Subject: Compact six-axis robot arm for our rental cells

Hello,

We rent out machine-tending cells by the month and need a compact six-axis robot arm for them, 800 a year. Units move between customers and get knocked by trolleys and doors. Our depots refit them with ordinary hex keys, so a damaged outer part must come off without opening a joint.

The arm carries 8 kg, gripper included, at a reach of 711 mm from the base axis to the wrist centre. Most loads are near 3 kg. The load's centre lies up to 100 mm in front of the flange and 50 mm beside its axis. Repeatability: ±0.05 mm. We need 250°/s at base and shoulder, 400°/s at the next three axes and 600°/s at the tool. Base: 200° each way; elbow: 230° in all; forearm: 180° each way; wrist bend: 110° each way with our gripper adapter on. If power fails, the arm must hold its load.

Upright, it may be 260 mm wide. The forearm must enter a door 180 mm square. Mass: 55 kg at most. Protection is IP40, at 5 to 40 °C.

Our plinth has four M12 threads on a 160 mm square. The flange follows ISO 9409-1-31.5-4-M5. Please include the adapter: our grippers bolt on sideways with four M4 on 42 x 16 mm and a 6 mm pin. They need two 6 mm air lines, 15 signal wires, a network line and a force sensor line at the forearm. Our controller feeds 2,450 W of motors at 200 V through one power and one signal cable at the rear, which nobody may swap.

We aim at EUR 9,000 per arm without controller, and EUR 150,000 of tooling. You build drives in your own machining shop; we know that your lathes swing only 300 mm.

Regards,
Fleet engineering

## Design

## What 8 kg asks of each joint

The reach divides into 100 mm from J1 to J2, 300 mm of upper arm, and √(310² + 30²) = 311 mm from J3 to J5: 711 mm. The flange lies 80 mm further, so the load's centre is √(180² + 50²) = 187 mm from J5.

Stretched level, the load gives J2 8 × 9.81 × 0.798 = 63 N m and J3 8 × 9.81 × 0.498 = 39 N m. The links' own weight adds about 61 and 16 N m (estimates).

| Axis | Motor | Ratio | Top speed | Holding 8 kg, worst | Lasting / peak torque |
|---|---|---|---|---|---|
| J1 | 1,000 W | 108.8 | 331°/s | none, vertical | 153 / 395 N m |
| J2 | 750 W | 108.6 | 332°/s | 124 N m | 153 / 395 N m |
| J3 | 400 W | 80 | 400°/s | 55 N m | 60 / 127 N m |
| J4 | 100 W | 75 | 450°/s | 16 N m | 18 / 53 N m |
| J5 | 100 W | 80 | 450°/s | 16 N m | 19 / 51 N m |
| J6 | 100 W | 50 | 720°/s | 4 N m | 11 / 23 N m |

The ratios put motors of 6,000 rpm at or near full speed. Reducer ratings are to be confirmed with the suppliers. J3 is the tight one: with the usual 3 kg it holds 31 N m, but 8 kg at full stretch asks for 55, and a reducer of this size in 50 to 1 lasts at only 51. J3 therefore has 80 to 1, with equal pulleys of 46 teeth. Before release, its supplier must confirm the table's lasting 60 N m, about a tenth above the estimate, and 5,333 rpm for turns at 400°/s. The controller limits J3 to that speed and to 127 N m, the peak for which its stops are reckoned.

## Drives that fit in 260 mm

| Choice | Taken | Rejected, and why |
|---|---|---|
| Reducer | strain wave | Planetary: 3 arcmin of play is 0.6 mm at 711 mm |
| Motor place | beside the joint, with a toothed belt | On the J2 axis: 70 + 19 (brake) + 108 (motor) = 197 mm from the middle, where 130 is allowed |
| J6 motor | in the forearm | In the wrist: 70 mm more lever adds 5.5 N m, and J4 and J5 would need over 21 N m |
| Links | sand castings | Milled from solid: the base alone starts as a block of about 43 kg |

Each motor carries its plate, brake and pulley as one unit, and slots in the plate set the belt. J5 and J6 have the same motor unit and belt, one on each side of the forearm. J6's drive enters the wrist on a shaft along the J5 axis and turns the corner through two mitre gears.

## Holding the arm from both sides

When J1 accelerates, up to 395 N m tries to tilt J2 sideways. A one-sided arm saves a casting, but leaves this to the reducer's bearing. I add a ball bearing on a removable cheek opposite, about 107 mm away, so the tilt becomes a pair of 3.7 kN forces. J3 is built alike.

Twelve M5 screws on a 132 mm circle pass J2's torque: 395 / (12 × 0.066) = 0.5 kN each. Friction under a preload of about 6 kN gives 0.9 kN. At J3, the 12 mm cheek is 118 mm wide with a 65 mm bore. If that section took all 127 N m, it would see about 6 MPa, bolt holes included, so stiffness and casting decide its thickness.

The arm 1 cheek would swing 445 mm about its bearing axis, too much for the lathes. Its hollow trunnion is therefore turned alone and pressed into a milled bore.

## Holding, and running into the stops

The spring-applied brakes sit on the motor shafts. J2 holds 2.4 × 108.6 = 261 N m, J3 104, J4 24, J5 26 and J6 16, all above the table's loads. A torn belt would still drop the arm, and that hazard stays open. Before release, the belt maker must confirm each belt's strength and life at peak torque; depots then renew belts within that life, with the arm propped.

J2 and J3 have urethane stops. At J2's front stop, drive peak and weight press each of two pads with at most (395 + 124) / (2 × 0.043) = 6.0 kN, or 6.9 MPa. A J3 pad gets (127 + 55) / 0.070 = 2.6 kN on about 95 mm², or 27 MPa. That is hard on urethane and needs a press test; unless the pads pass, they, the stop plate and the striker must become wider. The pads are not meant for a crash at full speed: the controller must be shown to slow the joint ahead of them, or dampers must be added.

## Lines that turn with the arm

An outside hose bundle is cheaper, but catches on doors and winds round the base. The lines therefore run inside: through a 34 mm sleeve in J1, the hollow trunnions of J2 and J3, and a 19.6 mm sleeve in J4. Loose turns at J1, J3 and J4 take up the travel; the one at J1 has 760 mm of free length. The harness passes J1 to J4 in one piece. Air, user, network and force sensor lines end on the forearm.

The price of this room is tight bending: about R 19 to 26 by estimate, where R 30 is advised. The harness is a wear part. Before release, the makers of its cables and hoses must clear them for these radii, or the turns must be widened.

## Castings for 800 a year, covers for few moulds

| Pieces | Material | Process, and what it asks |
|---|---|---|
| Base, arms 1 to 5, two cheeks, J4 housing | aluminium A356 | Sand cast, milled: draft, rounded corners, about 2 mm of stock |
| Eight covers | ABS | Injection moulded: 2.5 mm walls, 3° draft |
| Input shafts, mitre shafts | 42CrMo4 | Turned, milled, ground |
| Input flanges | steel C45 | Turned; spigot and bearing seat ground in one holding |
| Trunnions, sleeves, motor plates | aluminium 6061-T6 | Turned or milled |
| Base plates, elbow lid, brackets | stainless steel 304 | Laser-cut, brackets bent |
| Tool flange, adapter, wrist lid | stainless steel 303 | Turned or milled |
| Stop plate, striker | steel C45 | Milled |
| Bumpers | TPU, 95 Shore A | Sliced off extruded bar |

Die casting is ruled out by tooling money and by shape: the base's room is wider than its openings, so a steel core could not leave it. The covers of arm 1 and of arm 4 each fit both sides, so eight covers need six moulds.

The input flanges are steel because of warmth. J1's 58 mm bearing ring is pressed in by 0.012 mm; in aluminium it would be loose after about 17 °C of warming. J5's support bearing still has that fit in aluminium arm 5, and needs bonding or a steel sleeve there.

Motors, brakes, reducers, belts, pulleys, bearings, mitre gears, sockets and fittings are bought.

## Building and refitting it

The J1 reducer is bolted into arm 1, set on the base and closed from below. Arm 2 goes against arm 1's fixed cheek, and the loose cheek closes J2; the elbow follows in the same way. Then come forearm, wrist, harness, plates and covers; each motor unit goes in with its joint.

In the depot, button screws release each cover without touching a joint. The belt of J1 lies in the base; those of J2, J3, J5 and J6 lie behind side covers, and J4's behind the elbow cover. The belts of J1 and J4 loop round the harness, which must be drawn out before they can be changed. The backup battery lies under the top plate.

## Check against the request

| Target | Verdict |
|---|---|
| 8 kg, 711 mm | Reach met. Continuous holding at full stretch counts as missed until J3's supplier confirms 60 N m, for the 55 needed. It is within the peak; 3 kg is met everywhere |
| ±0.05 mm | To be tested |
| 250 / 400 / 600°/s | Met as top speeds: 331 / 400 / 720; J3's reducer has yet to be cleared for its 400. With 8 kg to be tested: if a quarter is lost on the way, J4 and J5 need 16 × 7.0 / 0.75 = 149 W at 400°/s from motors rated at 100 W, and J3 55 × 7.0 / 0.75 = 513 W from one of 400 W. Those ratings are for lasting work; a turn takes at most 400 / 400 = 1 s, at under half of the peak torque (16 of 51 N m, 55 of 127). Should the test fail, larger motors would pass the 2,450 W. To the buyer: might 8 kg then turn more slowly? |
| Base, elbow, forearm, wrist travel | Met: ±240°, 263°, ±200°, ±125° with the adapter. Harness life to be tested |
| Hold without power | Met by the brakes; a torn belt would release its joint |
| 260 mm wide | Met: 230 |
| Forearm through 180 mm square | Met for the bare forearm: 140 x 124. Below the D-sub socket's seat, 180 − 113 = 67 mm are left for the user's plug and its cable's bend; to be checked with the plug chosen, or an angled one taken |
| 55 kg | Met: 49.6 with adapter |
| IP40; 5 to 40 °C | To be tested |
| Plinth, flange, gripper and its lines | Met, except that the flange keeps the standard's bolts, pin and pilot but not its outer diameter. To the buyer: does any tool centre on that? |
| 200 V, 2,450 W; cables not swappable | Met: M32 and M25 sockets differ |
| Refit with hex keys | Met for the covers and laser-cut lids; missed for the castings, which are part of the joints. Moving a socket to a new forearm cover also takes a 5.5 mm spanner, so spare covers come with their socket fitted; the harness plugs in behind. Missed too for the air fittings, D-sub sockets, power and signal sockets and blind plug, which take spanners of 4.75 to 36 mm. To the buyer: may the depots keep these, and may knocked castings come to our shop? |
| Lathes of 300 mm | Met: largest turned piece 110 |
| EUR 9,000; EUR 150,000 tooling | Not costed, so open until parts and tooling are quoted; served by sand castings, shared covers and repeated wrist drives |

Several limits rest on the controller alone. J1, J4, J5 and J6 have no mechanical stop: past their range, J1 and J4 would strain the harness, and at 128° of J5 the adapter's pin would reach the fork. The controller must also hold J3 to 400°/s and each joint to the table's peak torque, and keep links apart where two joint ranges together let them meet. The travel limits must be proven as safety functions before release, or stops added; for J1, only the holes and lug of one are drawn.

design.py (build123d, millimetres) builds the pieces and their assembly, and ends with product, the parts list, where each made piece names the folder of its shop programs. Its other words: bodies: what moves as one, the first standing still; joins: how the copies of a body hold; joints: a tree, each at 0 in the pose drawn; couples: gears, screws, belts and cables; order: each copy with the way it comes from, and how far; show: about six seconds of the product at work; stands: false if it is held, hung or bolted down; mounted: what a wall, door or bench holds; yearly: how many are made in a year; spec: the ratings, loads, sizes and flows of such a product; drives: what moves each axis; tools: tool points with their payload; harnesses: wires and cables with their ends, holds and runs, cut to length; tolerances: datums, sizes and fits that matter, by piece. Part 1 of 5:

FILE: design.py
"""Six-axis arm, 8 kg payload, 711 mm reach: cast links, moulded covers, and a servo motor, brake, belt and strain wave reducer at each joint."""
import contextlib
import functools
import math
from types import SimpleNamespace as Sizes

from build123d import *


# ---- Axes. In each moving link x points forward, y to the left and z up.
SHOULDER_X, SHOULDER_Z = 100, 472  # J2 from J1 and from the mounting face
UPPER_ARM = 300  # J2 to J3
ELBOW_RISE = 30  # J3 to the line of J4
FOREARM = 310  # J3 to J5
HAND = 80  # J5 to the flange face
POSE = {"J1": 104, "J2": 5, "J3": 1.5, "J4": 180, "J5": 90, "J6": 60}
# The ranges of the bare flange. With the tool adapter on, the controller holds J5 within 125, as the adapter's dowel reaches the fork at 128.
# It also keeps the links apart where two ranges together let them meet
LIMITS = {"J1": (-240, 240), "J2": (-158, 65), "J3": (-61, 202), "J4": (-200, 200), "J5": (-135, 135), "J6": (-360, 360)}

# ---- Castings and covers
STOCK, MOST_STOCK = 2, 4  # on machined faces, and with their draft at the parting
CAST_DRAFT, BOSS_DRAFT = 1, 2  # of the castings' walls, and of their bosses and pockets
BLEND_R, ROOT_R = 3, 6  # inside corners of the castings, and the root of the base's column
WALL = 6  # of the large castings
THIN_WALL = 5  # of arms 3 and 4
CORE_R = 3  # corners of the large cores
CHEEK = 12
EASE = 3  # radius of the edges that the harness passes
SKIN = 2.5  # wall of the covers
SKIN_R = SKIN / 2  # their inside corners
DRAFT = 3  # of the covers
WELL_D, POST_D = 10.5, 8.5  # screw wells of the covers, and the posts under them
WELL_DRAFT, POST_FLARE = 1.5, 1.3  # a post widens into its well over twice this height
WELL_FLOOR, ARM1_WELL, ARM2_WELL = 3, 105, 98  # where the covers' screws bear
FAR = 700  # beyond every piece

# ---- Base: the connector box lies toward +x
FOOT, FOOT_T, FOOT_R, FOOT_PITCH, FOOT_HOLE, FOOT_SPOT = 200, 18, 12, 160, 13.5, 27
DATUM_W, DATUM_OUT = 96, 102  # reference edges of the foot
COLUMN_R, BASE_TOP = 92, 250
BOX_X0, BOX_X1, BOX_HALF, BOX_TOP = 114, 214, 90, 231
FLOOR_T, HATCH_D, HATCH_SEAT, HATCH_DEPTH, HATCH_T, HATCH_PCD = 10, 146, 168, 7, 4, 157
COVE_R = 10
LEDGE_Z = 138  # seat of the J1 motor plate
TRAY_Z, TRAY_T, TRAY_SCREWS = 188, 3, [(160, -67), (160, 67)]  # for the battery and its board, under the top plate
PAD_Z, PAD_OUT, PAD_PITCH, PAD_W = 155, 98, 76, 22  # transport pads
NICHE_D, NICHE_TOP = 32, 110  # over the rear bolts
NICHE_SPOT = 22  # their seats are back-faced through the holes
EYE_X, EYE_Y, EYE_Z, EYE_SPOT = 99, 76, 243, 32  # seats for eyebolts DIN 580 M12
J1_STOP_R, J1_STOP_STEP = 104, 33  # holes for the optional stop
PLATE_T, REAR_T, LID_T = 2, 3, 1.5
TOP_SCREWS = [(x, y) for x in (120, 205) for y in (-80, 0, 80)]
REAR_SCREWS = [(y, z) for y in (-85, 85) for z in (11, 63, 133, 224)] + [(-8, 224), (35, 11), (-35, 11)]
SUB_PLATE = (-74, -10, 48, 135)
SUB_SCREWS = [(y, z) for y in (-69, -15) for z in (53, 130)]
# The two shells differ in size and poles, so that neither plug fits the other socket: place, thread, poles and the plug's length
MAIN_SOCKETS = {"power": Sizes(at=(-42, 109), d=32, poles=32, long=46), "signal": Sizes(at=(-42, 70), d=25, poles=41, long=38)}
DSUB_AT = {"user": (-47, 183), "release": (-47, 153)}
DATA_AT = {"network": (-60.5, 208), "force": (-32.5, 208)}
DATA_HOLE, DATA_SCREWS, DATA_FLANGE, DATA_OUT = 10.2, [(0, -10.5), (0, 10.5)], 3, {"network": 15, "force": 5}
AIR_AT = [(-62, 33), (-25, 33)]
BLIND_AT, BLIND_HOLE = (35, 165), 25
DSUB_PITCH, DSUB_CUT = 33.3, (28, 11)  # IEC 60807-3, shell size A

# ---- Arm 1: origin on the floor, on J1
TURRET_R, TURRET_Z = 93, 252
ARM1_HALF, ARM1_OUT = 70, 115  # inside of the cheeks, outside of the covers
LOBE_R, WAIST, WAIST_R = 75, 58, 60
J2_MOTOR = (17, 350)
ROOF_Z, SLOPE = 427, 55  # the centre cover's seat falls to the rear from the roof's edge
ARM1_FRONT = [(95, 305), (86, 350), (70, 420)]
DOME_Z, DOME_HALF = 340, 68
DOME_SCREWS = [(u, s * v) for u, v in ((-16, 60), (-126, 52)) for s in (-1, 1)]
ARM1_BOLT_R, ARM1_BOLTS, ARM1_DOWEL, ARM1_WINDOW = 57, (95, 73, 38, 8, -25, -60, -95, -140), -118, 92
COVER_EDGE = 6.5  # cover screws from the rim

# ---- Arm 2: origin on J2
ARM2_HALF, ARM2_OUT = 68, 113
ELBOW_R = 59
KNEE, KNEE_R = (-20, 152), 61  # lower lobe of the cheeks
ARM2_SCREWS = [(52, 290), (-52, 310), (34, 147), (-74, 162)]
TRUNK = [(-75, -3, 0), (66, 35, 0), (44, 88, 6), (41, 200, 44), (-20, 190, 0), (-81, 163, 12)]
SCOOP, SCOOP_LEAN, SCOOP_R = (43.5, 88.5), 20.5, 90
ELBOW_SWEEP = 104
FOLD_BACK, FOLD_HOLLOW = 206, [(116, 88), (150, 99)]  # the hollow that clears the forearm at this angle of J3: diameter and place along J4
J3_MOTOR_ANGLE, J3_MOTOR_TURN = -94.5, 21  # seen from J3; turned to lie between the scoop and the hollow
ARM2_LEAN = 7.5  # of the cheeks
ARM2_BOLT_R, ARM2_BOLTS, ARM2_DOWEL, ARM2_WINDOW = 47, (190, 228, 270, 312, 340, 35), 249, 64
J2_STOP_HOLE = (-66, 55)  # for the optional stop
J2_PAD, J2_PAD_R, J2_PAD_Y, J2_PAD_LEVERS, J2_OVERRUN = (22, 40, 6), 3, ((-45, 45), (4, 45)), (43, 58), 1  # two bumpers at each end, which meet flat

# ---- Arm 3: origin on J3
ARM3_HALF, ARM3_SIDE, ARM3_BOTTOM = 66, 58, -60
ARM3_SHOULDER = [(58, 30), (50, 46), (28, 58)]  # corners of the section, from the line of J4
ARM3_TAPER, ARM3_FRONT, SHROUD_FRONT = (38, 68), 72, 99
J4_FACE, ARM3_WALL = 74, 10  # face of the circular spline, and the front wall that carries its housing
BACK_LEAN, BACK_OUT, BACK_HEIGHT, BACK_R = 11, 60.5, 36, 104  # the elbow cover and its seat
BACK_SCREWS = [(s * y, v) for y, v in ((44, 61), (33, -62)) for s in (-1, 1)]
J4_BOLT_R, J4_BOLTS, J4_SPIGOT = 52, (50, 130, 212, 270), 80
J4_MOTOR_ANGLE = -105
LAMP_AT, LID_AT, LID_PITCH = (-12, -18), (-14, 13), 16
DECK = [(x, y) for x in (20, 50) for y in (-13, 13)]
STOP_R, STOP_W, STOP_ARC, STOP_SCREWS, STOP_SEAT, STOP_T, BUMPER_ARC, J3_OVERRUN = 70, 18, (-28, 45), (-17, 39), 59, 8, 6, 0.5
STRIKER_ARC = (STOP_ARC[1] + BUMPER_ARC + LIMITS["J3"][1] + J3_OVERRUN - 360, STOP_ARC[0] - BUMPER_ARC + LIMITS["J3"][0] - J3_OVERRUN)
TRACK_R = STOP_R + STOP_W / 2 + 3  # the cheek of arm 2 is faced this far from J3, past the stop plate's sweep
STRIKER_T, STRIKER_SCREWS = 4, [STRIKER_ARC[0] - 7, STRIKER_ARC[1] + 7]

# ---- Arm 4: origin on J4, over J3
ARM4_REAR, ARM4_HALF, FORK_HALF = 101, 40, 34
ARM4_HIGH, ARM4_CROWN, WRIST_R = 53, 55.5, 48
ARM4_NECK = (188, 212)
ARM4_ROOM = (111, 197)
ARM4_OUT, BULGE_OUT, BULGE_X, BULGE_RIDGE = 55, 70, 203, 180
BULGE_BEVEL, BULGE_BLEND = (101, 95), 16  # the bevels above and below point at these places on y and z
NOTCH_Z, NOTCH_Y, NOTCH_X = 8.5, 47, 268
ARM4_CORNERS = (3, 2)  # radii of its covers, outside and inside
BELT_ROOM = 2.5  # in those covers, beside the back of a wrist belt
ARM4_SCREWS = [(FOREARM + 43, 0)] + [(x, s * z) for x, z in ((FOREARM, 43), (228, 43), (110, 46.5)) for s in (-1, 1)]
ROOT_SCREWS, ROOT_THREAD = ARM4_SCREWS[3:5], 6.2  # beside the fork's root, where the holes end short of the cast face
WRIST_MOTOR_Z = 23
HAND_SOCKET, HAND_NUT_TURN, NOTCH_DRAFT = (57, 23.5), -15, 1.5
HAND_DSUB_X, HAND_AIR_X, HAND_AIR_Y = 120, 143.5, 13
HAND_BOSS, HAND_BOSS_Z = (30, 48), 57.5  # under the D-sub

# ---- Arm 5 and flange: origin on J5, x along J6
ARM5_R, ARM5_HALF, NOSE_D, NOSE_END = 48, 32.5, 66, 78
WRIST_LID, WRIST_LID_SCREWS = (-4, 47, -12, 12), [(x, y) for x in (1, 42) for y in (-8, 8)]
WRIST_LID_Z, GREASE_PLUGS = 49, (12, 30)
GEAR_PORT, PORT_CORD = 9, 1.5  # over the mitre gears
J6_SEAT, J6_D, J6_L, J6_PCD, J6_OUT_PCD, J6_O_RING = 47.5, 62, 20, 56, 37, (48, 1)  # a flat size 17 unit, 26.5 to its output face
GEAR_BEARING, GEAR_BEARINGS, SHIM = 6900, (18.5, 33), 0.5
MITRE_M, MITRE_Z, MITRE_FRONT, MITRE_BORE, MITRE_HUB, MITRE_SET = 1, 18, 5.7, 6, 14, 14.5
FLANGE_D, FLANGE_T, FLANGE_PCD, FLANGE_PILOT = 60, 6, 31.5, 20  # ISO 9409-1-31.5-4-M5
TOOL_D, TOOL_T, TOOL_FLAT, TOOL_W = 64, 24, 28, 54
TOOL_GRIP = 14.6  # under the heads of its screws

# ---- Standard parts
PITCH = {3: 0.5, 4: 0.7, 5: 0.8, 6: 1, 8: 1.25, 10: 1.5, 12: 1.75}
CLEAR = {3: 3.4, 4: 4.5, 5: 5.5, 6: 6.6}
CAP_HEAD = {3: (5.5, 2.5), 4: (7, 3), 5: (8.5, 4), 6: (10, 5)}  # ISO 4762: head, key
WASHERS = {4: (9, 0.8), 5: (10, 1), 6: (12, 1.6)}  # captive, ISO 10673 type N: diameter, thickness
BEARINGS = {696: (6, 15, 5), 6800: (10, 19, 5), 6805: (25, 37, 7), 6809: (45, 58, 7), 6812: (60, 78, 10), 6816: (80, 100, 10),
            6900: (10, 22, 6), 6901: (12, 24, 6), 6902: (15, 28, 7), 6903: (17, 30, 7)}
SNAP_RINGS = {19: (20, 1, 1.75), 22: (23, 1, 1.75), 28: (29.2, 1.2, 2.15), 30: (31.4, 1.5, 2.3), 37: (38.8, 1.5, 2.3), 58: (60.3, 1.5, 2.3)}  # type SB, by bore: groove, thickness, width
END_WASHERS = {8: (3, 12, 1), 14: (5, 18, 2), 19: (6, 22, 2)}  # by shaft: thread, diameter, thickness
PLAY = 0.04  # off a shaft or spigot that slides in
TIGHT = 0.012  # interference of a pressed outer ring (N6); half of it under an inner ring (k5)
SLIP = 0.02  # play of a bearing ring that floats or is bonded
REGISTER, PILOT_DEPTH = 0.006, 3  # play of an input flange's ground spigot in the circular spline, and the depth of its pilot there
SHRUNK = 0.06  # interference of a trunnion in its cheek (H7 / s6)
PIN_TIGHT = 0.02  # a pressed dowel's hole is reamed under size
FLOAT = 0.5  # end room of a floating bearing
SQUEEZE = 0.2  # of the O-rings
WAVE_ROOM, WAVE_T = 2, 0.6  # fitted height and stock of the wave washers
FLAT = 0.5  # depth of the flats on shafts and brakes
NIP = 0.3  # a shaft ends so far short of its end washer, which therefore clamps the hub
BELT_PITCH, BELT_LAND, BELT_BACK, GROOVE_R, GROOVE_DEPTH, TIP_R = 3, 0.38, 0.8, 0.95, 1.25, 0.3  # profile G3M (3GT), ISO 13050
RIM_T, HUB_L, BRAKE_Z, BRAKE_GAP = 1, 7, 4, 0.5
PINCH = (205, 295)  # the set screws of a brake, from its leads
BRACKET_T, BRACKET_W, BRACKET_HOLES, BRACKET_FOOT = 3, 12, (15, 24), 29
BOARD_T, SPACER = 1.6, 4
GYRO_BOARD, GYRO_HOLES = (26, 36), [(0, -14), (0, 14)]
BATTERY_BOARD, BATTERY_HOLES = (76, 40), [(x, y) for x in (-34, 34) for y in (-16, 16)]

# ---- Drives
# Motor frames: square, pilot, bolt circle, thread, screw length, shaft, its shoulder and its length, brake diameter and length; the plate's square, corner, height and set screws
FRAME_80 = Sizes(square=80, pilot=70, pcd=90, m=5, screw=16, shaft=19, shoulder=25, reach=35, brake=71, brake_l=19, block=80, corner=5, plate=18, set=(5, 8), holds=2.4, brake_g=480)
FRAME_60 = Sizes(square=60, pilot=50, pcd=70, m=5, screw=16, shaft=14, shoulder=20, reach=30, brake=56, brake_l=14.5, block=62, corner=11, plate=15, set=(5, 6), holds=1.3, brake_g=230)
FRAME_40 = Sizes(square=40, pilot=30, pcd=46, m=3, screw=12, shaft=8, shoulder=12, reach=25, brake=39, brake_l=14, block=44, corner=7, plate=18, set=(3, 5), holds=0.32, brake_g=100)
# Hat-type strain wave units: circular spline, its bolt circle, outer ring, its bolt circle, height and screws, thread, length, wave generator, pilot, O-ring cord
SIZE_32 = Sizes(size=32, kind="high-torque", spline=110, pcd=100, ring=142, ring_pcd=132, ring_h=26, n=12, screw=35, m=5, length=42, wave=80, pilot=86, cord=1.5, grams=(1350, 1250, 340))
SIZE_25 = Sizes(size=25, kind="high-torque", spline=85, pcd=77, ring=110, ring_pcd=102, ring_h=22, n=12, screw=30, m=4, length=34, wave=61, pilot=65, cord=1.5, grams=(590, 560, 160))
SIZE_20 = Sizes(size=20, kind="high-torque", spline=70, pcd=62, ring=90, ring_pcd=84, ring_h=18, n=12, screw=25, m=3, length=29, wave=49, pilot=52, cord=1, grams=(370, 360, 80))
FLAT_20 = Sizes(size=20, kind="flat", spline=70, pcd=62, ring=90, ring_pcd=84, ring_h=11, n=12, screw=16, m=3, length=19, wave=49, pilot=52, cord=1, grams=(240, 220, 60))
# wall: of the link under the circular spline; lid: of the input flange; race, boss: where its bearing starts and its seal ends; face: the motor's face above the spline;
# way: -1 if its shaft points back at the spline; teeth: at the motor, at the reducer; ears: bolts of the motor plate; hub: bore, bolt circle and collar at the wave generator;
# set: the set screws in the hub of the reducer's pulley
DRIVES = {
    "J1": Sizes(unit=SIZE_32, ratio=80, wall=14, lid=4, race=3, boss=18, screw=30, bearing=6809, tip=6809, seal=(55, 6), hub=(48, 55, 62), bore=38, frame=FRAME_80, watts=1000, long=125, grams=2900,
                face=74, way=-1, teeth=(50, 68), belt=459, width=15, ears=[(5, -52), (5, 52), (31, 52)], ear_z=(0, 6), ear_screw=(6, 20), set=(5, 8), lead=180),
    "J2": Sizes(unit=SIZE_32, ratio=80, wall=12, lid=4, race=3, boss=16, screw=30, bearing=6903, tip=6902, seal=(28, 5), hub=(20, 30, 38), bore=0, frame=FRAME_80, watts=750, long=108, grams=2300,
                face=-1, way=1, teeth=(42, 57), belt=444, width=15, ears=[(-52, 0), (0, 52), (52, 0)], ear_z=(13, 18), ear_screw=(5, 16), set=(5, 10), lead=-90),
    "J3": Sizes(unit=SIZE_25, ratio=80, wall=12, lid=4, race=3, boss=16, screw=25, bearing=6902, tip=6901, seal=(24, 5), hub=(16, 26, 33), bore=0, frame=FRAME_60, watts=400, long=95, grams=1200,
                face=4, way=1, teeth=(46, 46), belt=471, width=10, ears=[(-40, 6), (40, -10.5), (0, -42)], ear_z=(8, 15), ear_screw=(4, 16), set=(5, 10), lead=180),
    "J4": Sizes(unit=SIZE_20, ratio=50, wall=7, lid=4, race=3, boss=15, screw=20, bearing=6805, tip=6805, seal=(33, 4), hub=(27.5, 34, 40), bore=22, frame=FRAME_40, watts=100, long=70, grams=420,
                face=62, way=-1, teeth=(32, 48), belt=231, width=6, ears=[(-30, 0), (30, 0)], ear_z=(0, 5), ear_screw=(4, 12), set=(4, 6), lead=90),
    "J5": Sizes(unit=FLAT_20, ratio=80, wall=6, lid=3, race=1, boss=9, screw=16, bearing=6800, tip=696, seal=(17, 3), hub=(8.5, 16, 22), bore=0, frame=FRAME_40, watts=100, long=70, grams=420,
                face=-9, way=1, teeth=(32, 32), belt=375, width=6, ears=[(-31, 5), (31, -5)], ear_z=(15, 18), ear_screw=(4, 12), set=None, lead=180),
}
DRIVES["J6"] = DRIVES["J5"]  # the same motor unit and belt, on the other cheek
COLLAR, SLEEVE_T, GUARD_GRIP = 4, 2, 3
RING_ROOM, SEAT_RELIEF = 3, 0.7  # from an input shaft's collar to its fixed bearing; off the shaft where the wave generator passes to its seat
# Grease inlets: place, thread and length of the plug. That of J1 is in the floor of arm 1, the others in the input flanges.
INLETS = {"J1": ((-26.5, -26.5), 5, 8), "J2": ((-35, 0), 5, 8), "J3": ((29, 0), 4, 6), "J5": ((-18.5, 0), 3, 6)}

X, Y, Z = Vector(1, 0, 0), Vector(0, 1, 0), Vector(0, 0, 1)
PLAN, SIDE, END = (Plane.XY, Z), (Plane.XZ, Y), (Plane.YZ, X)  # sketches in x y, x z and y z, and the way they are drawn out
CUT, KEEP = Mode.SUBTRACT, Mode.INTERSECT


def polar(r, angle, at=(0, 0)):
    return at[0] + r * math.cos(math.radians(angle)), at[1] + r * math.sin(math.radians(angle))


def circle_of(pcd, n, start=None):
    return [polar(pcd / 2, (180 / n if start is None else start) + k * 360 / n) for k in range(n)]


def frame(origin, z, x=None):
    return Plane(Vector(origin), x_dir=x, z_dir=z).location


def spots(where, points, level=0):
    """Points of a view or of a frame, at that level."""
    if isinstance(where, tuple):
        return [where[0].from_local_coords(p) + where[1] * level for p in points]
    return [(where * Pos(*p, level)).position for p in points]


def toward(place, way=Z):
    return (place * Pos(way)).position - place.position


def pitch_r(teeth):
    return teeth * BELT_PITCH / (2 * math.pi)


def span(j):
    """Distance between the pulleys, from the belt's length."""
    r1, r2 = map(pitch_r, DRIVES[j].teeth)
    b = DRIVES[j].belt - math.pi * (r1 + r2)
    return (b + math.sqrt(b * b - 8 * (r1 - r2) ** 2)) / 4


def pulley_z(j):
    """Where the motor's pulley starts, above the motor's face."""
    return BRAKE_Z + DRIVES[j].frame.brake_l + BRAKE_GAP


def tooth_w(j):
    return DRIVES[j].width + 1


def belt_z(j):
    """Middle of the belt, above the circular spline."""
    return DRIVES[j].face + DRIVES[j].way * (pulley_z(j) + RIM_T + tooth_w(j) / 2)


# Face of each circular spline in the link that drives the joint: z toward the pulley, x toward the motor
J2_LEAN = math.degrees(math.atan2(SHOULDER_Z - J2_MOTOR[1], SHOULDER_X - J2_MOTOR[0]))
WRIST_LEAN = math.degrees(math.asin(WRIST_MOTOR_Z / span("J5")))
J1_DECK = TURRET_Z + 2 - SIZE_32.length
SPLINE = {"J1": frame((0, 0, J1_DECK), -Z, X),
          "J2": frame((SHOULDER_X, ARM1_HALF, SHOULDER_Z), Y, spots(SIDE, [polar(-1, J2_LEAN)])[0]),
          "J3": frame((0, ARM2_HALF, UPPER_ARM), Y, spots(SIDE, [polar(1, J3_MOTOR_ANGLE)])[0]),
          "J4": frame((J4_FACE, 0, ELBOW_RISE), -X, spots(END, [polar(1, J4_MOTOR_ANGLE)])[0]),
          "J5": frame((FOREARM, FORK_HALF, 0), Y, spots(SIDE, [polar(-1, WRIST_LEAN)])[0])}
# The same face in the link that is driven
OUTPUT = {"J1": SPLINE["J1"], "J2": frame((0, ARM1_HALF, 0), Y, X), "J3": frame((0, ARM2_HALF, 0), Y, X),
          "J4": frame((J4_FACE, 0, 0), -X, Y), "J5": frame((0, FORK_HALF, 0), Y, X)}
# Face of each motor, z along its shaft
MOTOR_SIDES = {"J3": spots(SIDE, [polar(1, J3_MOTOR_TURN)])[0], "J4": Y}
MOTOR = {j: frame(spots(s, [(span(j), 0)], DRIVES[j].face)[0], toward(s) * DRIVES[j].way, MOTOR_SIDES.get(j, X)) for j, s in SPLINE.items()}
OTHER_CHEEK = Rot(180, 0, 0)
SPLINE["J6"], MOTOR["J6"] = OTHER_CHEEK * SPLINE["J5"], OTHER_CHEEK * MOTOR["J5"]
DOME_SEAT = Pos(0, 0, ROOF_Z) * Rot(0, -SLOPE, 0)
HAND_WALL = frame((BULGE_X - (HAND_SOCKET[0] - NOTCH_Y) * math.tan(math.radians(NOTCH_DRAFT)), *HAND_SOCKET), polar(1, NOTCH_DRAFT), polar(1, NOTCH_DRAFT + 90))
BACK_SEAT = Rot(0, BACK_LEAN, 0) * frame((-BACK_OUT, 0, 0), -X, -Y)
# Harness brackets, tie mounts and boards, each in its link
BRACKET = {"base": frame((56, -4, HATCH_DEPTH), Z, Y), "arm 1": frame((-65.5, 6, TURRET_Z + 14), Z, X),
           "arm 3": frame((17, -34, 34), -X, Z), "arm 4": frame((141, ARM4_HALF + BRACKET_T, 8), -Y, Z)}
TIE_MOUNT = {"arm 1": (polar(62, J2_LEAN, J2_MOTOR), J2_LEAN), "arm 2": ((-16, 196), -90 - ARM2_LEAN)}
GYRO = {"arm 1": frame((-43, 34, TURRET_Z + 14), Z, Y), "arm 4": frame((132, -ARM4_HALF, -24), -Y, X)}
BOARD_AT, CLIP_AT = Pos(148, 6, TRAY_Z + TRAY_T) * Rot(0, 0, -90), Pos(173, 12, TRAY_Z + TRAY_T)
CELL_D, CELL_L, CLIP_T, CLIP_REACH = 14.5, 50.5, 1.5, 13  # IEC 60086 size AA
BUSH_H, SUPPLY, SUPPLY_HOLES = 5, (74, 39, 28), [(-43, 0), (43, 0)]
SUPPLY_AT, SUPPLY_INLET = frame((BOX_X1 - BUSH_H, 56, 76), -X, Z), frame((22, -SUPPLY[1] / 2, 11), -Y, X)
# Earth screws: z out of the face, x along the lug
EARTH = {"base": frame((172, -64, FLOOR_T), Z, -X), "plate": frame((BOX_X1 - BUSH_H, 10, 122), -X, -Y),
         "arm 1": frame(spots(SIDE, [polar(58, 120, J2_MOTOR)], -ARM1_HALF - CHEEK)[0], -Y, spots(SIDE, [polar(-1, 120)])[0]),
         "arm 2": frame(spots(SIDE, [polar(44, 135, KNEE)], -ARM2_HALF - CHEEK)[0], -Y, spots(SIDE, [polar(-1, 135)])[0]),
         "arm 3": BACK_SEAT * Pos(-40, -36), "arm 4": frame((128, ARM4_HALF, 42), Y, X)}
HUB_TIE = ((-4, 26), 100)
HUB_FLOOR, HUB_FLAT = ARM1_HALF - SIZE_32.length - 12, 88
HEAT_BLOCK, HEAT_GAP, HEAT_SHEET, HEAT_GRIP, HEAT_SCREWS = (40, 28, 60), 1.5, 2, 4.5, [(-12, 0), (12, 0)]
HEAT_AT = Pos(span("J1"), FRAME_80.square / 2 + HEAT_GAP + HEAT_BLOCK[1] / 2, FLOOR_T)


# ---- Sketches
def disc(d, *at):
    with BuildSketch() as s:
        with Locations(*(at or [(0, 0)])):
            Circle(d / 2)
    return s.sketch


def rounded(corners):
    """A polygon of (x, y) or (x, y, radius)."""
    if sum(a[0] * b[1] - a[1] * b[0] for a, b in zip(corners, corners[1:] + corners[:1])) < 0:
        corners = corners[::-1]
    with BuildSketch() as s:
        Polygon(*[c[:2] for c in corners], align=None)
        for x, y, r in (c for c in corners if len(c) > 2 and c[2] > 0):
            fillet(s.vertices().sort_by_distance((x, y, 0))[0], r)
    return s.sketch


def oblong(x0, x1, y0, y1, r=0):
    return rounded([(x0, y0, r), (x1, y0, r), (x1, y1, r), (x0, y1, r)])


def square(w, h, r=0, at=(0, 0)):
    return oblong(at[0] - w / 2, at[0] + w / 2, at[1] - h / 2, at[1] + h / 2, r)


def fall(run):
    """What a cast wall leans in over that height."""
    return abs(run) * math.tan(math.radians(CAST_DRAFT))


def gabled(x0, x1, y0, y1, r=0, pull="y", crown=0):
    """An oblong whose two sides along the pull lean in from the parting, which passes through the origin; crown rounds their ridges."""
    a, b, low, high = (x0, x1, y0, y1) if pull == "y" else (y0, y1, x0, x1)
    corners = [(a + fall(low), low, r), (b - fall(low), low, r), (b, 0, crown), (b - fall(high), high, r), (a + fall(high), high, r), (a, 0, crown)]
    return rounded(corners if pull == "y" else [(v, u, r) for u, v, r in corners])


def slot(a, b, w):
    return lobes([(*a, w / 2), (*b, w / 2)])


def lobes(circles, inset=0):
    """The outline that a band takes anticlockwise round circles (x, y, r); a negative r presses it in."""
    circles = [(Vector(x, y), r - inset) for x, y, r in circles]
    normals = [math.atan2((b - a).Y, (b - a).X) - math.acos((ra - rb) / (b - a).length) for (a, ra), (b, rb) in zip(circles, circles[1:] + circles[:1])]
    on = lambda k, t: circles[k][0] + Vector(math.cos(t), math.sin(t)) * circles[k][1]
    with BuildSketch() as s:
        with BuildLine():
            for k, (_, r) in enumerate(circles):
                turn = (normals[k] - normals[k - 1]) % math.tau - (math.tau if r < 0 else 0)
                Line(on(k - 1, normals[k - 1]), on(k, normals[k - 1]))
                ThreePointArc(on(k, normals[k - 1]), on(k, normals[k - 1] + turn / 2), on(k, normals[k]))
        make_face()
    return s.sketch


def sector(r, w, start, end, corner=0):
    with BuildSketch() as s:
        with BuildLine():
            arcs = [CenterArc((0, 0), r + side * w / 2, start, end - start) for side in (-1, 1)]
            Line(arcs[0] @ 0, arcs[1] @ 0)
            Line(arcs[0] @ 1, arcs[1] @ 1)
        make_face()
        if corner:
            fillet(s.vertices(), corner)
    return s.sketch


def hexagon(flats):
    with BuildSketch() as s:
        RegularPolygon(flats / 2, 6, major_radius=False)
    return s.sketch


def laid(sketch, where, level):
    return (Pos(where[1] * level) * where[0].location if isinstance(where, tuple) else where * Pos(0, 0, level)) * sketch


# ---- Features. Each works on the part that is being built; those that a machine cuts are noted in cuts, for its programs.
cuts = []


def pad(sketch, where, a, b, mode=Mode.ADD, taper=0):
    """Draws a sketch out from level a to level b."""
    way = (where[1] if isinstance(where, tuple) else toward(where)) * math.copysign(1, b - a)
    faces = [f if f.normal_at().dot(way) > 0 else -f for f in laid(sketch, where, a).faces()]
    return extrude(faces, abs(b - a), dir=None if taper else way, taper=taper, mode=mode)


def drafted(sketch, where, reach, mode=Mode.ADD, taper=CAST_DRAFT):
    """Draws a sketch out both ways from the parting at level 0."""
    cope, drag = (pad(sketch, where, 0, s * reach, Mode.PRIVATE, taper) for s in (1, -1))
    add(cope + drag, mode=mode)


def blend(builder, r=BLEND_R, where=lambda edge: True):
    """Rounds the corners in which the last feature met the part."""
    fillet([e for e in builder.edges(Select.NEW) if where(e)], r)


def above(edge, seat):
    return (edge.center() - seat.position).dot(toward(seat)) > 0.01


def round_off(builder, r=CORE_R, where=lambda edge: True):
    """Rounds the sharp edges of a core."""
    sharp = lambda e, faces: len(faces) == 2 and faces[0].normal_at(e @ 0.5).get_angle(faces[1].normal_at(e @ 0.5)) > 25
    fillet([e for e in builder.edges() if where(e) and sharp(e, [f for f in builder.faces() if e in f.edges()])], r)


def spun(profile):
    """A solid about z through (diameter, z)."""
    points = [p for p, q in zip(profile, profile[1:] + profile[:1]) if math.dist(p, q) > 1e-6]
    return Solid.revolve(Face(Wire.make_polygon([(d / 2, 0, z) for d, z in points])), 360, Axis.Z)


def stepped(start, steps, sign=1, edge=0.3):
    """The profile of steps (diameter, end) from z = start, with its outer corners broken; sign -1 for a bore."""
    profile = []
    for k, (d, end) in enumerate(steps):
        first, last = (n not in range(len(steps)) or sign * (d - steps[n][0]) > (2 if sign > 0 else 4) * edge for n in (k - 1, k + 1))
        profile += [(d - 2 * sign * edge, start), (d, start + edge)] if first and edge else [(d, start)]
        profile += [(d, end - edge), (d - 2 * sign * edge, end)] if last and edge else [(d, end)]
        start = end
    return profile


def turned(start, outside, inside=(), edge=0.3, nose=()):
    outer, inner = [*nose, *stepped(start, outside, 1, edge)[2 * bool(nose):]], stepped(start, inside, -1, edge)
    add(spun(outer + (inner[::-1] or [(0, outer[-1][1]), (0, outer[0][1])])))
    cuts.append(Sizes(kind="turn", outer=outer, inner=inner))


def faced(at, up):
    """Takes off all that stands above a plane."""
    split(bisect_by=Plane(Vector(at), z_dir=up), keep=Keep.BOTTOM)
    cuts.append(Sizes(kind="face", at=Vector(at), up=up))


def pocket(sketch, where, floor, top, cutter):
    pad(sketch, where, floor, top, CUT)
    up = (where[1] if isinstance(where, tuple) else toward(where)) * math.copysign(1, top - floor)
    cuts.append(Sizes(kind="pocket", floor=laid(sketch, where, floor), height=abs(top - floor), up=up, cutter=cutter))


def contoured(sketch, floor, top, cutter):
    """A level of a piece that is milled from a block."""
    pad(sketch, PLAN, floor, top)
    cuts.append(Sizes(kind="contour", floor=laid(sketch, PLAN, floor), height=abs(top - floor), up=Z * math.copysign(1, top - floor), cutter=cutter))


def sunk(profile, points, up):
    tool = spun([(0, profile[0][1]), *profile])
    add([frame(p, up) * tool for p in points], mode=CUT)


def bored(points, up, d, depth, cored=0, fit=False, lead=True):
    """A round recess, from the solid or from a cored hole; a fit is bored to H7 behind a lead-in."""
    sunk(([(d + 0.8, 0), (d, -0.4)] if fit and lead else [(d, 0)]) + [(d, -depth), (0, -depth)], points, up)
    cuts.append(Sizes(kind="bore", points=[Vector(p) for p in points], up=up, d=d, depth=depth, cored=cored, fit=fit, lead=fit and lead))


def drilled(points, up, d, depth, blind=False, ream=False, sink=0):
    mouth = [(sink, 0), (d, (d - sink) / 2)] if sink else [(d, 0)]
    beyond = [(d - 0.2, -depth), (d - 0.2, -depth - 1)] if blind and ream else []
    sunk(mouth + [(d, -depth)] + beyond + [(0, -depth - bool(beyond) - blind * 0.18 * d)], points, up)
    cuts.append(Sizes(kind="hole", points=[Vector(p) for p in points], up=up, d=d, depth=depth, blind=blind, ream=ream, sink=sink, tap=False))


def tapped(points, up, m, depth, blind=True):
    core, deep = m - PITCH[m], depth + 2 * PITCH[m]
    sunk([(m, 0), (m, -depth)] + ([(core, -depth), (core, -deep), (0, -deep - 0.18 * core)] if blind else [(0, -depth)]), points, up)
    cuts.append(Sizes(kind="hole", points=[Vector(p) for p in points], up=up, d=m, depth=depth, blind=blind, ream=False, sink=0, tap=True))


def eased(point, up, d):
    """Rounds the mouth of a bore."""
    corner = laid(oblong(0, d / 2 + EASE, -EASE, 0) - disc(2 * EASE, (d / 2 + EASE, -EASE)), SIDE, 0)
    add(frame(point, up) * Solid.revolve(corner.face(), 360, Axis.Z), mode=CUT)
    cuts.append(Sizes(kind="ease", points=[Vector(point)], up=up, d=d))


def snap_groove(bore):
    """Diameter and width of the groove for a snap ring."""
    return SNAP_RINGS[bore][0], SNAP_RINGS[bore][1] + 0.1


def grooved(point, up, d, wide):
    """A groove in a bore, from its deeper wall outward."""
    pad(disc(d), frame(point, up), 0, wide, CUT)
    cuts.append(Sizes(kind="groove", points=[Vector(point)], up=up, d=d, wide=wide))


def spot_faced(points, up, d, depth, through=0, back=False):
    """A round flat, cut from the side that up points to. through: the hole by which a T-cutter reaches it; back: it lies on the wall's far side."""
    add([frame(p, -up if back else up) * Solid.make_cylinder(d / 2, depth) for p in points], mode=CUT)
    cuts.append(Sizes(kind="spot", points=[Vector(p) for p in points], up=up, d=d, depth=depth, through=through, back=back))


def centre(place, level=0):
    return spots(place, [(0, 0)], level)


def gland(points, up, bore, cord, cored=0):
    """The recess for an O-ring under a flat face."""
    bored(points, up, bore + 2 * cord + 0.4, (1 - SQUEEZE) * cord, cored)


def grease_inlet(points, up, m, plug, depth):
    drilled(points, up, m - PITCH[m], depth)
    tapped(points, up, m, plug + 1.5)


def earth_hole(link):
    tapped(centre(EARTH[link]), toward(EARTH[link]), 4, 8.5)


def cast_recess(d, mouth, floor, taper=BOSS_DRAFT):
    """The sand that leaves room for a reducer on the y axis."""
    with BuildPart() as p:
        pad(disc(d - 2 * STOCK + 1), SIDE, mouth, floor + STOCK, taper=taper)
        fillet(p.faces().sort_by(Axis.Y)[0].edges(), CORE_R)
    return p.part


def cored(outside, room):
    with BuildPart() as p:
        add(outside)
        add(room, mode=CUT)
    return p.part


def spline_seat(j, place, outside=True):
    """Pilot bore and sixteen holes through the wall that carries a circular spline, and the gland under its input flange."""
    d = DRIVES[j]
    level, up = (d.wall, toward(place)) if outside else (0, -toward(place))
    cored, guide = d.unit.pilot - 2 * STOCK, d.wall - (1 - SQUEEZE) * d.unit.cord
    gland(centre(place, d.wall), toward(place), d.unit.pilot + 2, d.unit.cord, cored - 2)
    bored(centre(place, min(level, guide)), up, d.unit.pilot, guide, cored, fit=True)
    drilled(spots(place, circle_of(d.unit.pcd, 16), level), up, CLEAR[d.unit.m], d.wall)


def sleeve_sizes(j):
    """Tube, flange and bolt circle of a cable sleeve, and the level of its seat."""
    d = DRIVES[j]
    _, outer, wide = BEARINGS[d.tip]
    return d.bore - 0.8, outer - 3, (d.bore + outer) / 2 - 1.5, -d.unit.length - wide - FLOAT - SLEEVE_T


def sleeve_bore(j):
    tube = sleeve_sizes(j)[0]
    return tube - (3.2 if tube > 30 else 1.6)


def output_seat(j, mouth, floor, blind=False):
    """Recess, pilot, threads and bearing seat for the driven side of a reducer; mouth: the link's face below the circular spline's."""
    d, place = DRIVES[j], OUTPUT[j]
    u, up, (_, outer, wide) = d.unit, toward(OUTPUT[j]), BEARINGS[d.tip]
    if u.length - mouth > 3:
        bored(centre(place, -mouth), up, u.ring + 1, u.length - mouth - 2, u.ring - 2 * STOCK - 2)
    bored(centre(place, 2 - u.length), up, u.ring, 2, fit=True, lead=u.length - mouth <= 3)
    tapped(spots(place, circle_of(u.ring_pcd, u.n), -u.length), up, u.m, floor, blind)
    bored(centre(place, -u.length), up, outer + SLIP, wide - 2 + FLOAT, fit=True)
    if d.bore:
        _, flange, pcd, seat = sleeve_sizes(j)
        bored(centre(place, 2 - u.length - wide - FLOAT), up, flange, 2 + SLEEVE_T)
        bored(centre(place, seat), up, d.bore, 6)
        tapped(spots(place, circle_of(pcd, 4), seat), up, 3, 6, blind=False)


def brake_lead(j, out):
    """A point on the way of the brake's leads out of the motor plate."""
    return polar(out, DRIVES[j].lead, polar(DRIVES[j].frame.square / 6, DRIVES[j].lead + 90))


def motor_window(j, gap=3):
    f = DRIVES[j].frame
    side = f.block + 2 * gap
    return square(side, side, 12) + disc(16, brake_lead(j, f.block / 2 + 3))


def motor_seat(j, depth, blind=False):
    d = DRIVES[j]
    level, way = (d.ear_z[1], -1) if j == "J4" else (d.ear_z[0], 1)
    tapped(spots(MOTOR[j], d.ears, level), toward(MOTOR[j]) * way, d.ear_screw[0], depth, blind)


def support_seat(half, bearing):
    """Seat of the ball bearing and wave washer opposite a reducer."""
    _, outer, wide = BEARINGS[bearing]
    bored([(0, -half, 0)], -Y, outer + SLIP, wide - 1 + WAVE_ROOM, outer - 10, fit=True)


def bracket_holes(link, level=0):
    return spots(BRACKET[link], [(x, 0) for x in BRACKET_HOLES], level)


# ---- Base
FOOT_HOLES = [(x * FOOT_PITCH / 2, y * FOOT_PITCH / 2) for x in (-1, 1) for y in (-1, 1)]


def base_plan(inset=0):
    rear = BOX_X1 + 20
    return lobes([(0, 0, COLUMN_R), (rear, 10 - BOX_HALF, 10), (rear, BOX_HALF - 10, 10)], inset)


def over_foot(grow=0):
    """All that lies below the foot's top, seen from the end."""
    return gabled(-150, 150, -20, FOOT_T + fall(FOOT_PITCH / 2) - grow, pull="x")


def niches(grow=0):
    x = y = FOOT_PITCH / 2
    with BuildPart() as p:
        pad(lobes([(x, y, NICHE_D / 2 + grow), (x, y + 40, NICHE_D / 2 + grow + 1)]), PLAN, 0, BASE_TOP)
        pad(rounded([(40, 0), (140, 0), (140, NICHE_TOP + 70 + 2 * grow), (40, NICHE_TOP - 70 + 2 * grow)]) - over_foot(2.5 * grow), END, 0, FAR, KEEP)
        fillet([e for e in p.edges() if e.bounding_box().max.Z < FOOT_T + 2 or e.bounding_box().min.Z > FOOT_T + 2], BLEND_R)
        mirror(about=Plane.XZ)
    return p.part


def cove(floor):
    """The wide corner of the column's floor, on which the coil of the harness glides."""
    with BuildPart() as bowl:
        pad(base_plan(WALL + 0.8), PLAN, floor, BASE_TOP)
        fillet(bowl.faces().sort_by(Axis.Z)[0].edges(), COVE_R)
    return pad(oblong(-100, FOOT_PITCH / 2, -100, 100), PLAN, 0, floor + COVE_R, Mode.PRIVATE) - bowl.part


@functools.cache
def base_room():
    """One core, drawn from its box sideways like the pattern."""
    deck, ledge, floor, hatch = J1_DECK - DRIVES["J1"].wall - STOCK + 0.5, FRAME_80.square / 2 + 4, FLOOR_T - 2.5, FOOT_T - 4
    rear, roof, step = BOX_X1 - 10, BOX_TOP - 9, HATCH_SEAT / 2 + 4
    with BuildPart() as p:
        pad(base_plan(WALL + 1), PLAN, 0, BASE_TOP)
        drafted(rounded([(-100, hatch), (step, hatch, 8), (step + 9, floor, 8), (rear, floor, 6), (rear, roof, 6), (BOX_X0, roof, 6), (BOX_X0, deck, 4), (-100, deck)]), SIDE, COLUMN_R, KEEP)
        blend(p, CORE_R)
        drafted(oblong(84, BOX_X0 + 12, deck - 10, roof - 1, 5), SIDE, 64)
        add(niches(WALL), mode=CUT)
        blend(p, CORE_R)
        add(cove(hatch + 1), mode=CUT)
        for s, front, (x, y) in zip((-1, 1), (157, 183), TRAY_SCREWS):
            pad(oblong(136, front, LEDGE_Z - 13, LEDGE_Z + STOCK, 2), SIDE, s * ledge, s * COLUMN_R, CUT, taper=-CAST_DRAFT)
            blend(p, CORE_R)
            pad(disc(16, (PAD_PITCH / 2, PAD_Z)), SIDE, s * (PAD_OUT - 19), s * COLUMN_R, CUT, taper=-BOSS_DRAFT)
            blend(p, CORE_R)
            pad(lobes([(x, y, 5), (x, y + s * 30, 6)]), PLAN, TRAY_Z - 8, TRAY_Z, CUT)
        for place, half in ((HEAT_AT, HEAT_BLOCK[0] / 2 + 2), (EARTH["base"], 12)):  # level lands
            x, y, _ = place.position
            pad(oblong(x - half, x + half, y - math.copysign(16, y), 2 * y, 3), PLAN, 0, FLOOR_T, CUT)
        pad(disc(HATCH_D), PLAN, -10, 20)
        pad(disc(SIZE_32.pilot - 2 * STOCK), PLAN, deck - 10, BASE_TOP)
        add(spun([(0, J1_DECK + 1), (SIZE_32.ring + 1, J1_DECK + 3), (SIZE_32.ring + 6, J1_DECK + 5.5), (SIZE_32.ring + 6, BASE_TOP + 10), (0, BASE_TOP + 10)]))
        pad(gabled(125.5, 199.5, -73, 73, 8), PLAN, BOX_TOP - 20, BOX_TOP + 10)
        pad(gabled(-78, 78, 17, 218, 8, "x"), END, BOX_X1 - 20, BOX_X1 + 10)
    return p.part


@functools.cache
def base_outside():
    """Parted on its plane of symmetry, so that the column stays round."""
    edge, datum, high = FOOT / 2 + fall(FOOT_PITCH / 2), DATUM_OUT + STOCK, FOOT_T + 2 * ROOT_R
    with BuildPart() as root:
        pad(base_plan(), PLAN, 0, high)
        pad(over_foot(), END, -150, FAR)
        pad(oblong(-FAR, FOOT_PITCH / 2, -FAR, FAR), PLAN, 0, FAR, KEEP)
        fillet([e for e in root.edges() if abs(e.center().Z - FOOT_T) < 2 and e.center().X < FOOT_PITCH / 4 + 1 and 40 < abs(e.center().Y) < FOOT / 2 and e.center().X > -FOOT / 2], ROOT_R)
    with BuildPart() as p:
        pad(over_foot(), END, -150, 150)
        add(root.part)
        edges = gabled(-datum - fall(DATUM_W / 2), 0, -DATUM_W / 2, DATUM_W / 2, 3) + gabled(-DATUM_W / 2 - fall(datum), DATUM_W / 2 + fall(datum), -10, datum, 3)
        pad(gabled(-edge, edge, -FOOT / 2, FOOT / 2, FOOT_R) + edges, PLAN, -10, FAR, KEEP)
        pad(base_plan(), PLAN, -10, BASE_TOP + 10)
        for s in (-1, 1):
            pad(slot((-PAD_PITCH / 2, PAD_Z), (PAD_PITCH / 2, PAD_Z), PAD_W + 1), SIDE, s * 70, s * (PAD_OUT + 10), taper=CAST_DRAFT)
            blend(p, ROOT_R)
            pad(oblong(-FAR, FAR, PAD_Z - PAD_W, FAR), SIDE, s * (PAD_OUT + STOCK), s * FAR, CUT)
        add(niches(), mode=CUT)
        more = STOCK + fall(BOX_HALF)
        drafted(rounded([(-120, -10), (BOX_X1 + more, -10), (BOX_X1 + more, BOX_TOP + more), (BOX_X0 + more, BOX_TOP + more, BLEND_R), (BOX_X0 + more, BASE_TOP + more), (-120, BASE_TOP + more)]), SIDE, 110, KEEP)
        split(bisect_by=Plane.XY.offset(-STOCK))  # a core keeps the sole flat for the first set-up
    return p.part


@functools.cache
def base_casting():
    return cored(base_outside(), base_room())

def make_base():
    deck = J1_DECK - DRIVES["J1"].wall
    with BuildPart() as p:
        add(base_casting())
        faced((0, 0, 0), -Z)
        bored([(0, 0, 0)], -Z, HATCH_SEAT, HATCH_DEPTH, HATCH_D)
        bored([(0, 0, deck - STOCK - 1)], -Z, SIZE_32.spline + 4, STOCK + 1, SIZE_32.pilot - 2 * STOCK)
        tapped(spots(PLAN, circle_of(HATCH_PCD, 4), HATCH_DEPTH), -Z, 4, FOOT_T - HATCH_DEPTH, blind=False)
        tapped(centre(EARTH["base"], -FLOOR_T), -Z, 4, FLOOR_T, blind=False)
        drilled(spots(PLAN, FOOT_HOLES), -Z, FOOT_HOLE, FOOT_T + 1)
        spot_faced(spots(PLAN, FOOT_HOLES[2:], FOOT_T - STOCK), -Z, NICHE_SPOT, STOCK + 1, FOOT_HOLE, back=True)
        bored(spots(HEAT_AT, HEAT_SCREWS, -FLOOR_T), -Z, 10, FLOOR_T - HEAT_GRIP)
        drilled(spots(HEAT_AT, HEAT_SCREWS, -HEAT_GRIP), -Z, CLEAR[5], HEAT_GRIP)
        faced((0, 0, BASE_TOP), Z)
        bored([(0, 0, J1_DECK + STOCK + 1)], Z, SIZE_32.spline + 6, STOCK + 1, SIZE_32.pilot - 2 * STOCK)
        spline_seat("J1", SPLINE["J1"], outside=False)
        spot_faced(spots(PLAN, FOOT_HOLES[:2], FOOT_T - STOCK), Z, FOOT_SPOT, STOCK + 1)
        pocket(oblong(BOX_X0, BOX_X0 + 24, -BOX_HALF - 14, BOX_HALF + 14), PLAN, BOX_TOP + 1, BASE_TOP, 20)
        pocket(oblong(BOX_X0, BOX_X1 + 14, -BOX_HALF - 14, BOX_HALF + 14), PLAN, BOX_TOP, BOX_TOP + MOST_STOCK, 20)
        tapped(spots(PLAN, TOP_SCREWS, BOX_TOP), Z, 4, 7)
        tapped(spots(PLAN, [polar(J1_STOP_R, k * J1_STOP_STEP) for k in (-1, 0, 1)], BASE_TOP), Z, 10, 15)
        for s in (-1, 1):
            pocket(oblong(127, 193, s * 36, s * 61, 9), PLAN, LEDGE_Z, LEDGE_Z + STOCK + 1, 16)
            pocket(oblong(EYE_X - EYE_SPOT / 2, EYE_X + 30, s * (EYE_Y - EYE_SPOT / 2), s * (EYE_Y + 34), EYE_SPOT / 2), PLAN, EYE_Z, BASE_TOP, 20)
            pocket(square(PAD_PITCH + 50, PAD_W + 14, 11, (0, PAD_Z)), SIDE, s * PAD_OUT, s * (PAD_OUT + STOCK), 20)
            tapped(spots(SIDE, [(x * PAD_PITCH / 2, PAD_Z) for x in (-1, 1)], s * PAD_OUT), Y * s, 8, 12)
        tapped(spots(PLAN, [(EYE_X, -EYE_Y), (EYE_X, EYE_Y)], EYE_Z), Z, 12, 25)
        motor_seat("J1", 14)
        tapped(spots(PLAN, TRAY_SCREWS, TRAY_Z), Z, 4, 8, blind=False)
        faced((BOX_X1, 0, 0), X)
        tapped(spots(END, REAR_SCREWS, BOX_X1), X, 4, 7)
        faced((-DATUM_OUT, 0, 0), -X)
        faced((0, DATUM_OUT, 0), Y)
    return p.part


# ---- Arm 1
J2_AT = (SHOULDER_X, SHOULDER_Z)
CLAMP_HOLES = [(-58, 285), (-58, 295)]  # for the user's cable clamps
ARM1_SCREWS = [polar(LOBE_R - COVER_EDGE, J2_LEAN + a, c) for c in (J2_MOTOR, J2_AT) for a in (-90, 90)]


def arm1_outline(inset=0):
    middle = [(a + b) / 2 for a, b in zip(J2_MOTOR, J2_AT)]
    front, rear = ((*polar(WAIST + WAIST_R, J2_LEAN + a, middle), -WAIST_R) for a in (-90, 90))
    return lobes([(*J2_MOTOR, LOBE_R), front, (*J2_AT, LOBE_R), rear], inset)


def stop_face(k):
    """The flat of arm 2 that meets the front (0) or the rear (1) bumpers, at their middle: z out of it, x along it."""
    a, b = (Vector(x, 0, z) for x, z, _ in (TRUNK[1:3], (TRUNK[0], TRUNK[-1]))[k])
    along = (b - a).normalized()
    foot = a - along * a.dot(along)
    return frame(foot + along * J2_PAD_LEVERS[k], foot, along)


def stop_seat(k):
    """The flat of arm 1 that then lies a bumper's thickness from it."""
    angle = LIMITS["J2"][k] + (2 * k - 1) * J2_OVERRUN
    return Pos(SHOULDER_X, 0, SHOULDER_Z) * Rot(0, -angle, 0) * stop_face(k) * Pos(0, 0, J2_PAD[2]) * OTHER_CHEEK


def arm1_body(inset=0):
    """The turret between the cheeks."""
    with BuildPart() as p:
        pad(disc(2 * (TURRET_R - inset)), PLAN, TURRET_Z + 14 if inset else TURRET_Z - MOST_STOCK, FAR)
        pad(rounded([(0, 285 + inset), (58 - inset, 285 + inset), (89 - inset, 322 + inset / 2, 10), (89 - inset, FAR), (0, FAR)]), SIDE, -ARM1_HALF - 10, ARM1_HALF + 10)
        profile = [(-FAR, 0), (ARM1_FRONT[0][0] - inset, 0), *[(x - inset, z - inset / 2) for x, z in ARM1_FRONT], (0, FAR), (-FAR, FAR)]
        pad(rounded(profile), SIDE, -FAR, FAR, KEEP)
        for k in (0, 1):
            split(bisect_by=Plane(stop_seat(k)).offset(-inset), keep=Keep.BOTTOM)
        split(bisect_by=Plane(DOME_SEAT).offset(-10 if inset else 0), keep=Keep.BOTTOM)
    return p.part


@functools.cache
def arm1_room():
    tube, _, _, seat = sleeve_sizes("J1")
    boss = J1_DECK - seat + 6
    with BuildPart() as p:
        add(arm1_body(WALL))
        pad(gabled(-FAR, FAR, WALL - ARM1_HALF - 0.5, ARM1_HALF - WALL + 0.5, pull="x", crown=FAR), PLAN, 0, FAR, KEEP)
        round_off(p)
        pad(Pos(*J2_MOTOR) * sector(ARM1_BOLT_R - 3, 24, ARM1_BOLTS[-1] - 10, ARM1_BOLTS[0] + 15, CORE_R), SIDE, 19 - ARM1_HALF, -ARM1_HALF, CUT, taper=-BOSS_DRAFT)
        pad(disc(BEARINGS[6809][1] + 9.5), PLAN, boss, TURRET_Z, CUT, taper=-2 * BOSS_DRAFT)
        blend(p, 2)
        pad(disc(tube + 4), PLAN, boss, boss - 3, taper=45)  # a flared mouth for the harness
        pad(slot(*CLAMP_HOLES, 11), SIDE, 10 - ARM1_HALF, -FAR, CUT)
        pad(rounded([(-12, -50, 8), (-12, 50, 8), (-110, 50, 12), (-142, 20, 12), (-142, -20, 12), (-110, -50, 12)]), DOME_SEAT, 5, -14, taper=BOSS_DRAFT)
        pad(disc(ARM1_WINDOW, J2_MOTOR), SIDE, -ARM1_HALF - 10, -40)
        pad(motor_window("J2"), MOTOR["J2"], -20, 20, taper=-0.5 * CAST_DRAFT)
        pad(disc(SIZE_32.pilot - 2 * STOCK, J2_AT), SIDE, ARM1_HALF + CHEEK + 4, ARM1_HALF - 4, taper=BOSS_DRAFT)
    return p.part


@functools.cache
def arm1_outside():
    """Parted across J1, so that the turret stays round and the seats flat; cores shape the cheek."""
    with BuildPart() as p:
        add(arm1_body())
        pad(gabled(-FAR, FAR, TURRET_Z - STOCK - fall(TURRET_R), FAR, pull="x"), SIDE, -FAR, FAR, KEEP)
        for s, half in ((1, ARM1_HALF + fall(100)), (-1, ARM1_HALF + STOCK + fall(TURRET_R))):
            drafted(rounded([(s * half, FAR), (s * half, TURRET_Z + 19, BLEND_R), (s * 100, TURRET_Z + 12), (s * 100, FAR)]), END, 100, CUT, -CAST_DRAFT)
        loft([laid(oblong(-half, half, TURRET_Z + low, TURRET_Z + high, r), END, x) for x, half, low, high, r in ((78, 34, 2, 60, 9), (110, 10, 4, 30, 4))], ruled=True)  # lug for the optional stop
        blend(p)
        pad(slot(*CLAMP_HOLES, 14), SIDE, -ARM1_HALF - STOCK, ARM1_HALF + 3)
        pad(arm1_outline(), SIDE, ARM1_HALF + CHEEK + STOCK, ARM1_HALF, taper=-CAST_DRAFT)
        blend(p, where=lambda e: abs(e.center().Y - ARM1_HALF) < 0.01 and e.center().X > 0 and e.center().Z > J2_MOTOR[1] + 25)
        pad(disc(SIZE_32.spline + 2, J2_AT), SIDE, ARM1_HALF - STOCK, ARM1_HALF)
    return p.part


@functools.cache
def arm1_casting():
    return cored(arm1_outside(), arm1_room())


def arm1_bolts(angles, level):
    return spots(SIDE, [polar(ARM1_BOLT_R, a, J2_MOTOR) for a in angles], level)


def make_arm_1():
    with BuildPart() as p:
        add(arm1_casting())
        pocket(arm1_outline(-12) & oblong(-FAR, FAR, TURRET_Z + 18, FAR), SIDE, ARM1_HALF + CHEEK, ARM1_HALF + CHEEK + STOCK, 20)
        faced((0, 0, TURRET_Z), -Z)
        output_seat("J1", SIZE_32.length - 2, 12 + CORE_R)
        tapped(bracket_holes("arm 1"), Z, 4, 8.2)
        tapped(spots(PLAN, INLETS["J1"][:1], TURRET_Z + 2), -Z, INLETS["J1"][1], 12, blind=False)
        tapped(spots(GYRO["arm 1"], GYRO_HOLES), Z, 3, 7.5)
        pocket(oblong(-100, 116, TURRET_Z + 21, ROOF_Z + 24), SIDE, -ARM1_HALF, -ARM1_HALF - MOST_STOCK, 20)
        bored(centre(SPLINE["J2"], -STOCK), -Y, SIZE_32.spline + 4, STOCK, SIZE_32.pilot - 2 * STOCK)
        tapped(arm1_bolts(ARM1_BOLTS, -ARM1_HALF), -Y, 6, 15)
        drilled(arm1_bolts([ARM1_DOWEL], -ARM1_HALF), -Y, 5 - PIN_TIGHT, 8, blind=True, ream=True)
        spline_seat("J2", SPLINE["J2"])
        motor_seat("J2", 13, blind=True)
        tapped(spots(SIDE, ARM1_SCREWS[:1], ARM1_HALF + CHEEK), Y, 4, 9)
        tapped(spots(SIDE, ARM1_SCREWS[1:], ARM1_HALF + CHEEK), Y, 4, CHEEK, blind=False)
        for s, level in ((1, ARM1_HALF + 3), (-1, -ARM1_HALF)):
            tapped(spots(SIDE, CLAMP_HOLES, level), Y * s, 4, 5)
        tapped(spots(DOME_SEAT, DOME_SCREWS), toward(DOME_SEAT), 4, 7)
    return p.part


def cheek_casting(outline, half, axis, bearing, window):
    """A loose cheek."""
    with BuildPart() as p:
        pad(outline, SIDE, -half - CHEEK - STOCK, STOCK - half, taper=1.5)
        pad(disc(trunnion_spigot(bearing) - 2 * STOCK, axis) + window, SIDE, STOCK - half, -half - 20, CUT, taper=1.5)
    return p.part


def trunnion_spigot(bearing):
    return BEARINGS[bearing][0] - 2


def make_trunnion(bearing):  # a cheek is too long to swing on the lathe, so its trunnion is turned alone and pressed in
    """z inward from the cheek's inner face. The wave washer pushes it onto its collar."""
    bore, _, wide = BEARINGS[bearing]
    with BuildPart() as p:
        turned(-CHEEK, [(trunnion_spigot(bearing) + SHRUNK, 0), (bore + 5, 1), (bore + TIGHT, 1 + wide)], [(bore - 11, 1 + wide)], edge=0.4)
        for level, up in ((1 + wide, Z), (-CHEEK, -Z)):
            eased((0, 0, level), up, bore - 11)
    return p.part


def machine_cheek(half, axis, bearing, screws, dowel, link):
    """The bearing centres the cheek while its bolts are tightened; the dowel only clocks it, in a slot that points at the axis."""
    faced((0, -half - CHEEK, 0), -Y)
    faced((0, -half, 0), Y)
    bored(spots(SIDE, [axis], -half), Y, trunnion_spigot(bearing), CHEEK, trunnion_spigot(bearing) - 2 * STOCK - 1, fit=True)
    aim = math.degrees(math.atan2(axis[1] - dowel[1], axis[0] - dowel[0]))
    pocket(slot(polar(-1, aim, dowel), polar(1, aim, dowel), 5 + PLAY), SIDE, -half - CHEEK, -half, 4)
    tapped(spots(SIDE, screws + [TIE_MOUNT[link][0]], -half - CHEEK), -Y, 4, 9)
    earth_hole(link)


@functools.cache
def arm1_cheek_casting():
    return cheek_casting(arm1_outline(), ARM1_HALF, J2_AT, 6816, disc(ARM1_WINDOW + 1, J2_MOTOR))


def make_arm_1_cheek():
    with BuildPart() as p:
        add(arm1_cheek_casting())
        machine_cheek(ARM1_HALF, J2_AT, 6816, ARM1_SCREWS, polar(ARM1_BOLT_R, ARM1_DOWEL, J2_MOTOR), "arm 1")
        drilled(arm1_bolts(ARM1_BOLTS, -ARM1_HALF), Y, CLEAR[6], CHEEK)
    return p.part


# ---- Arm 2
J3_AT = (0, UPPER_ARM)
ARM2_WINDOW_AT = (KNEE[0], KNEE[1] - 5)


def arm2_outline(inset=0):
    return lobes([(*KNEE, KNEE_R), (343, 190, -300), (*J3_AT, ELBOW_R)], inset)


def scoop(grow=0):
    axis = Pos(SCOOP[0], 0, SCOOP[1]) * Rot(0, -SCOOP_LEAN, 0) * Pos(SCOOP_R, 0, 0)
    return axis * Pos(0, 0, -8) * Solid.make_cylinder(SCOOP_R + grow, 160)


def fold_hollow(grow=0):
    (small, start), (large, full) = FOLD_HOLLOW
    axis = Pos(0, 0, UPPER_ARM) * Rot(0, -FOLD_BACK, 0) * frame((-grow / 2, 0, ELBOW_RISE), X, -Z)
    return axis * spun([(0, start), (small + 2 * grow, start), (large + 2 * grow, full), (large + 2 * grow, 2 * full), (0, 2 * full)])


def striker_post(play=0):
    return sector(STOP_R, STOP_W + 2 * play, STRIKER_ARC[0] - math.degrees(play / STOP_R), STRIKER_ARC[1] + math.degrees(play / STOP_R), 2.2 + play)
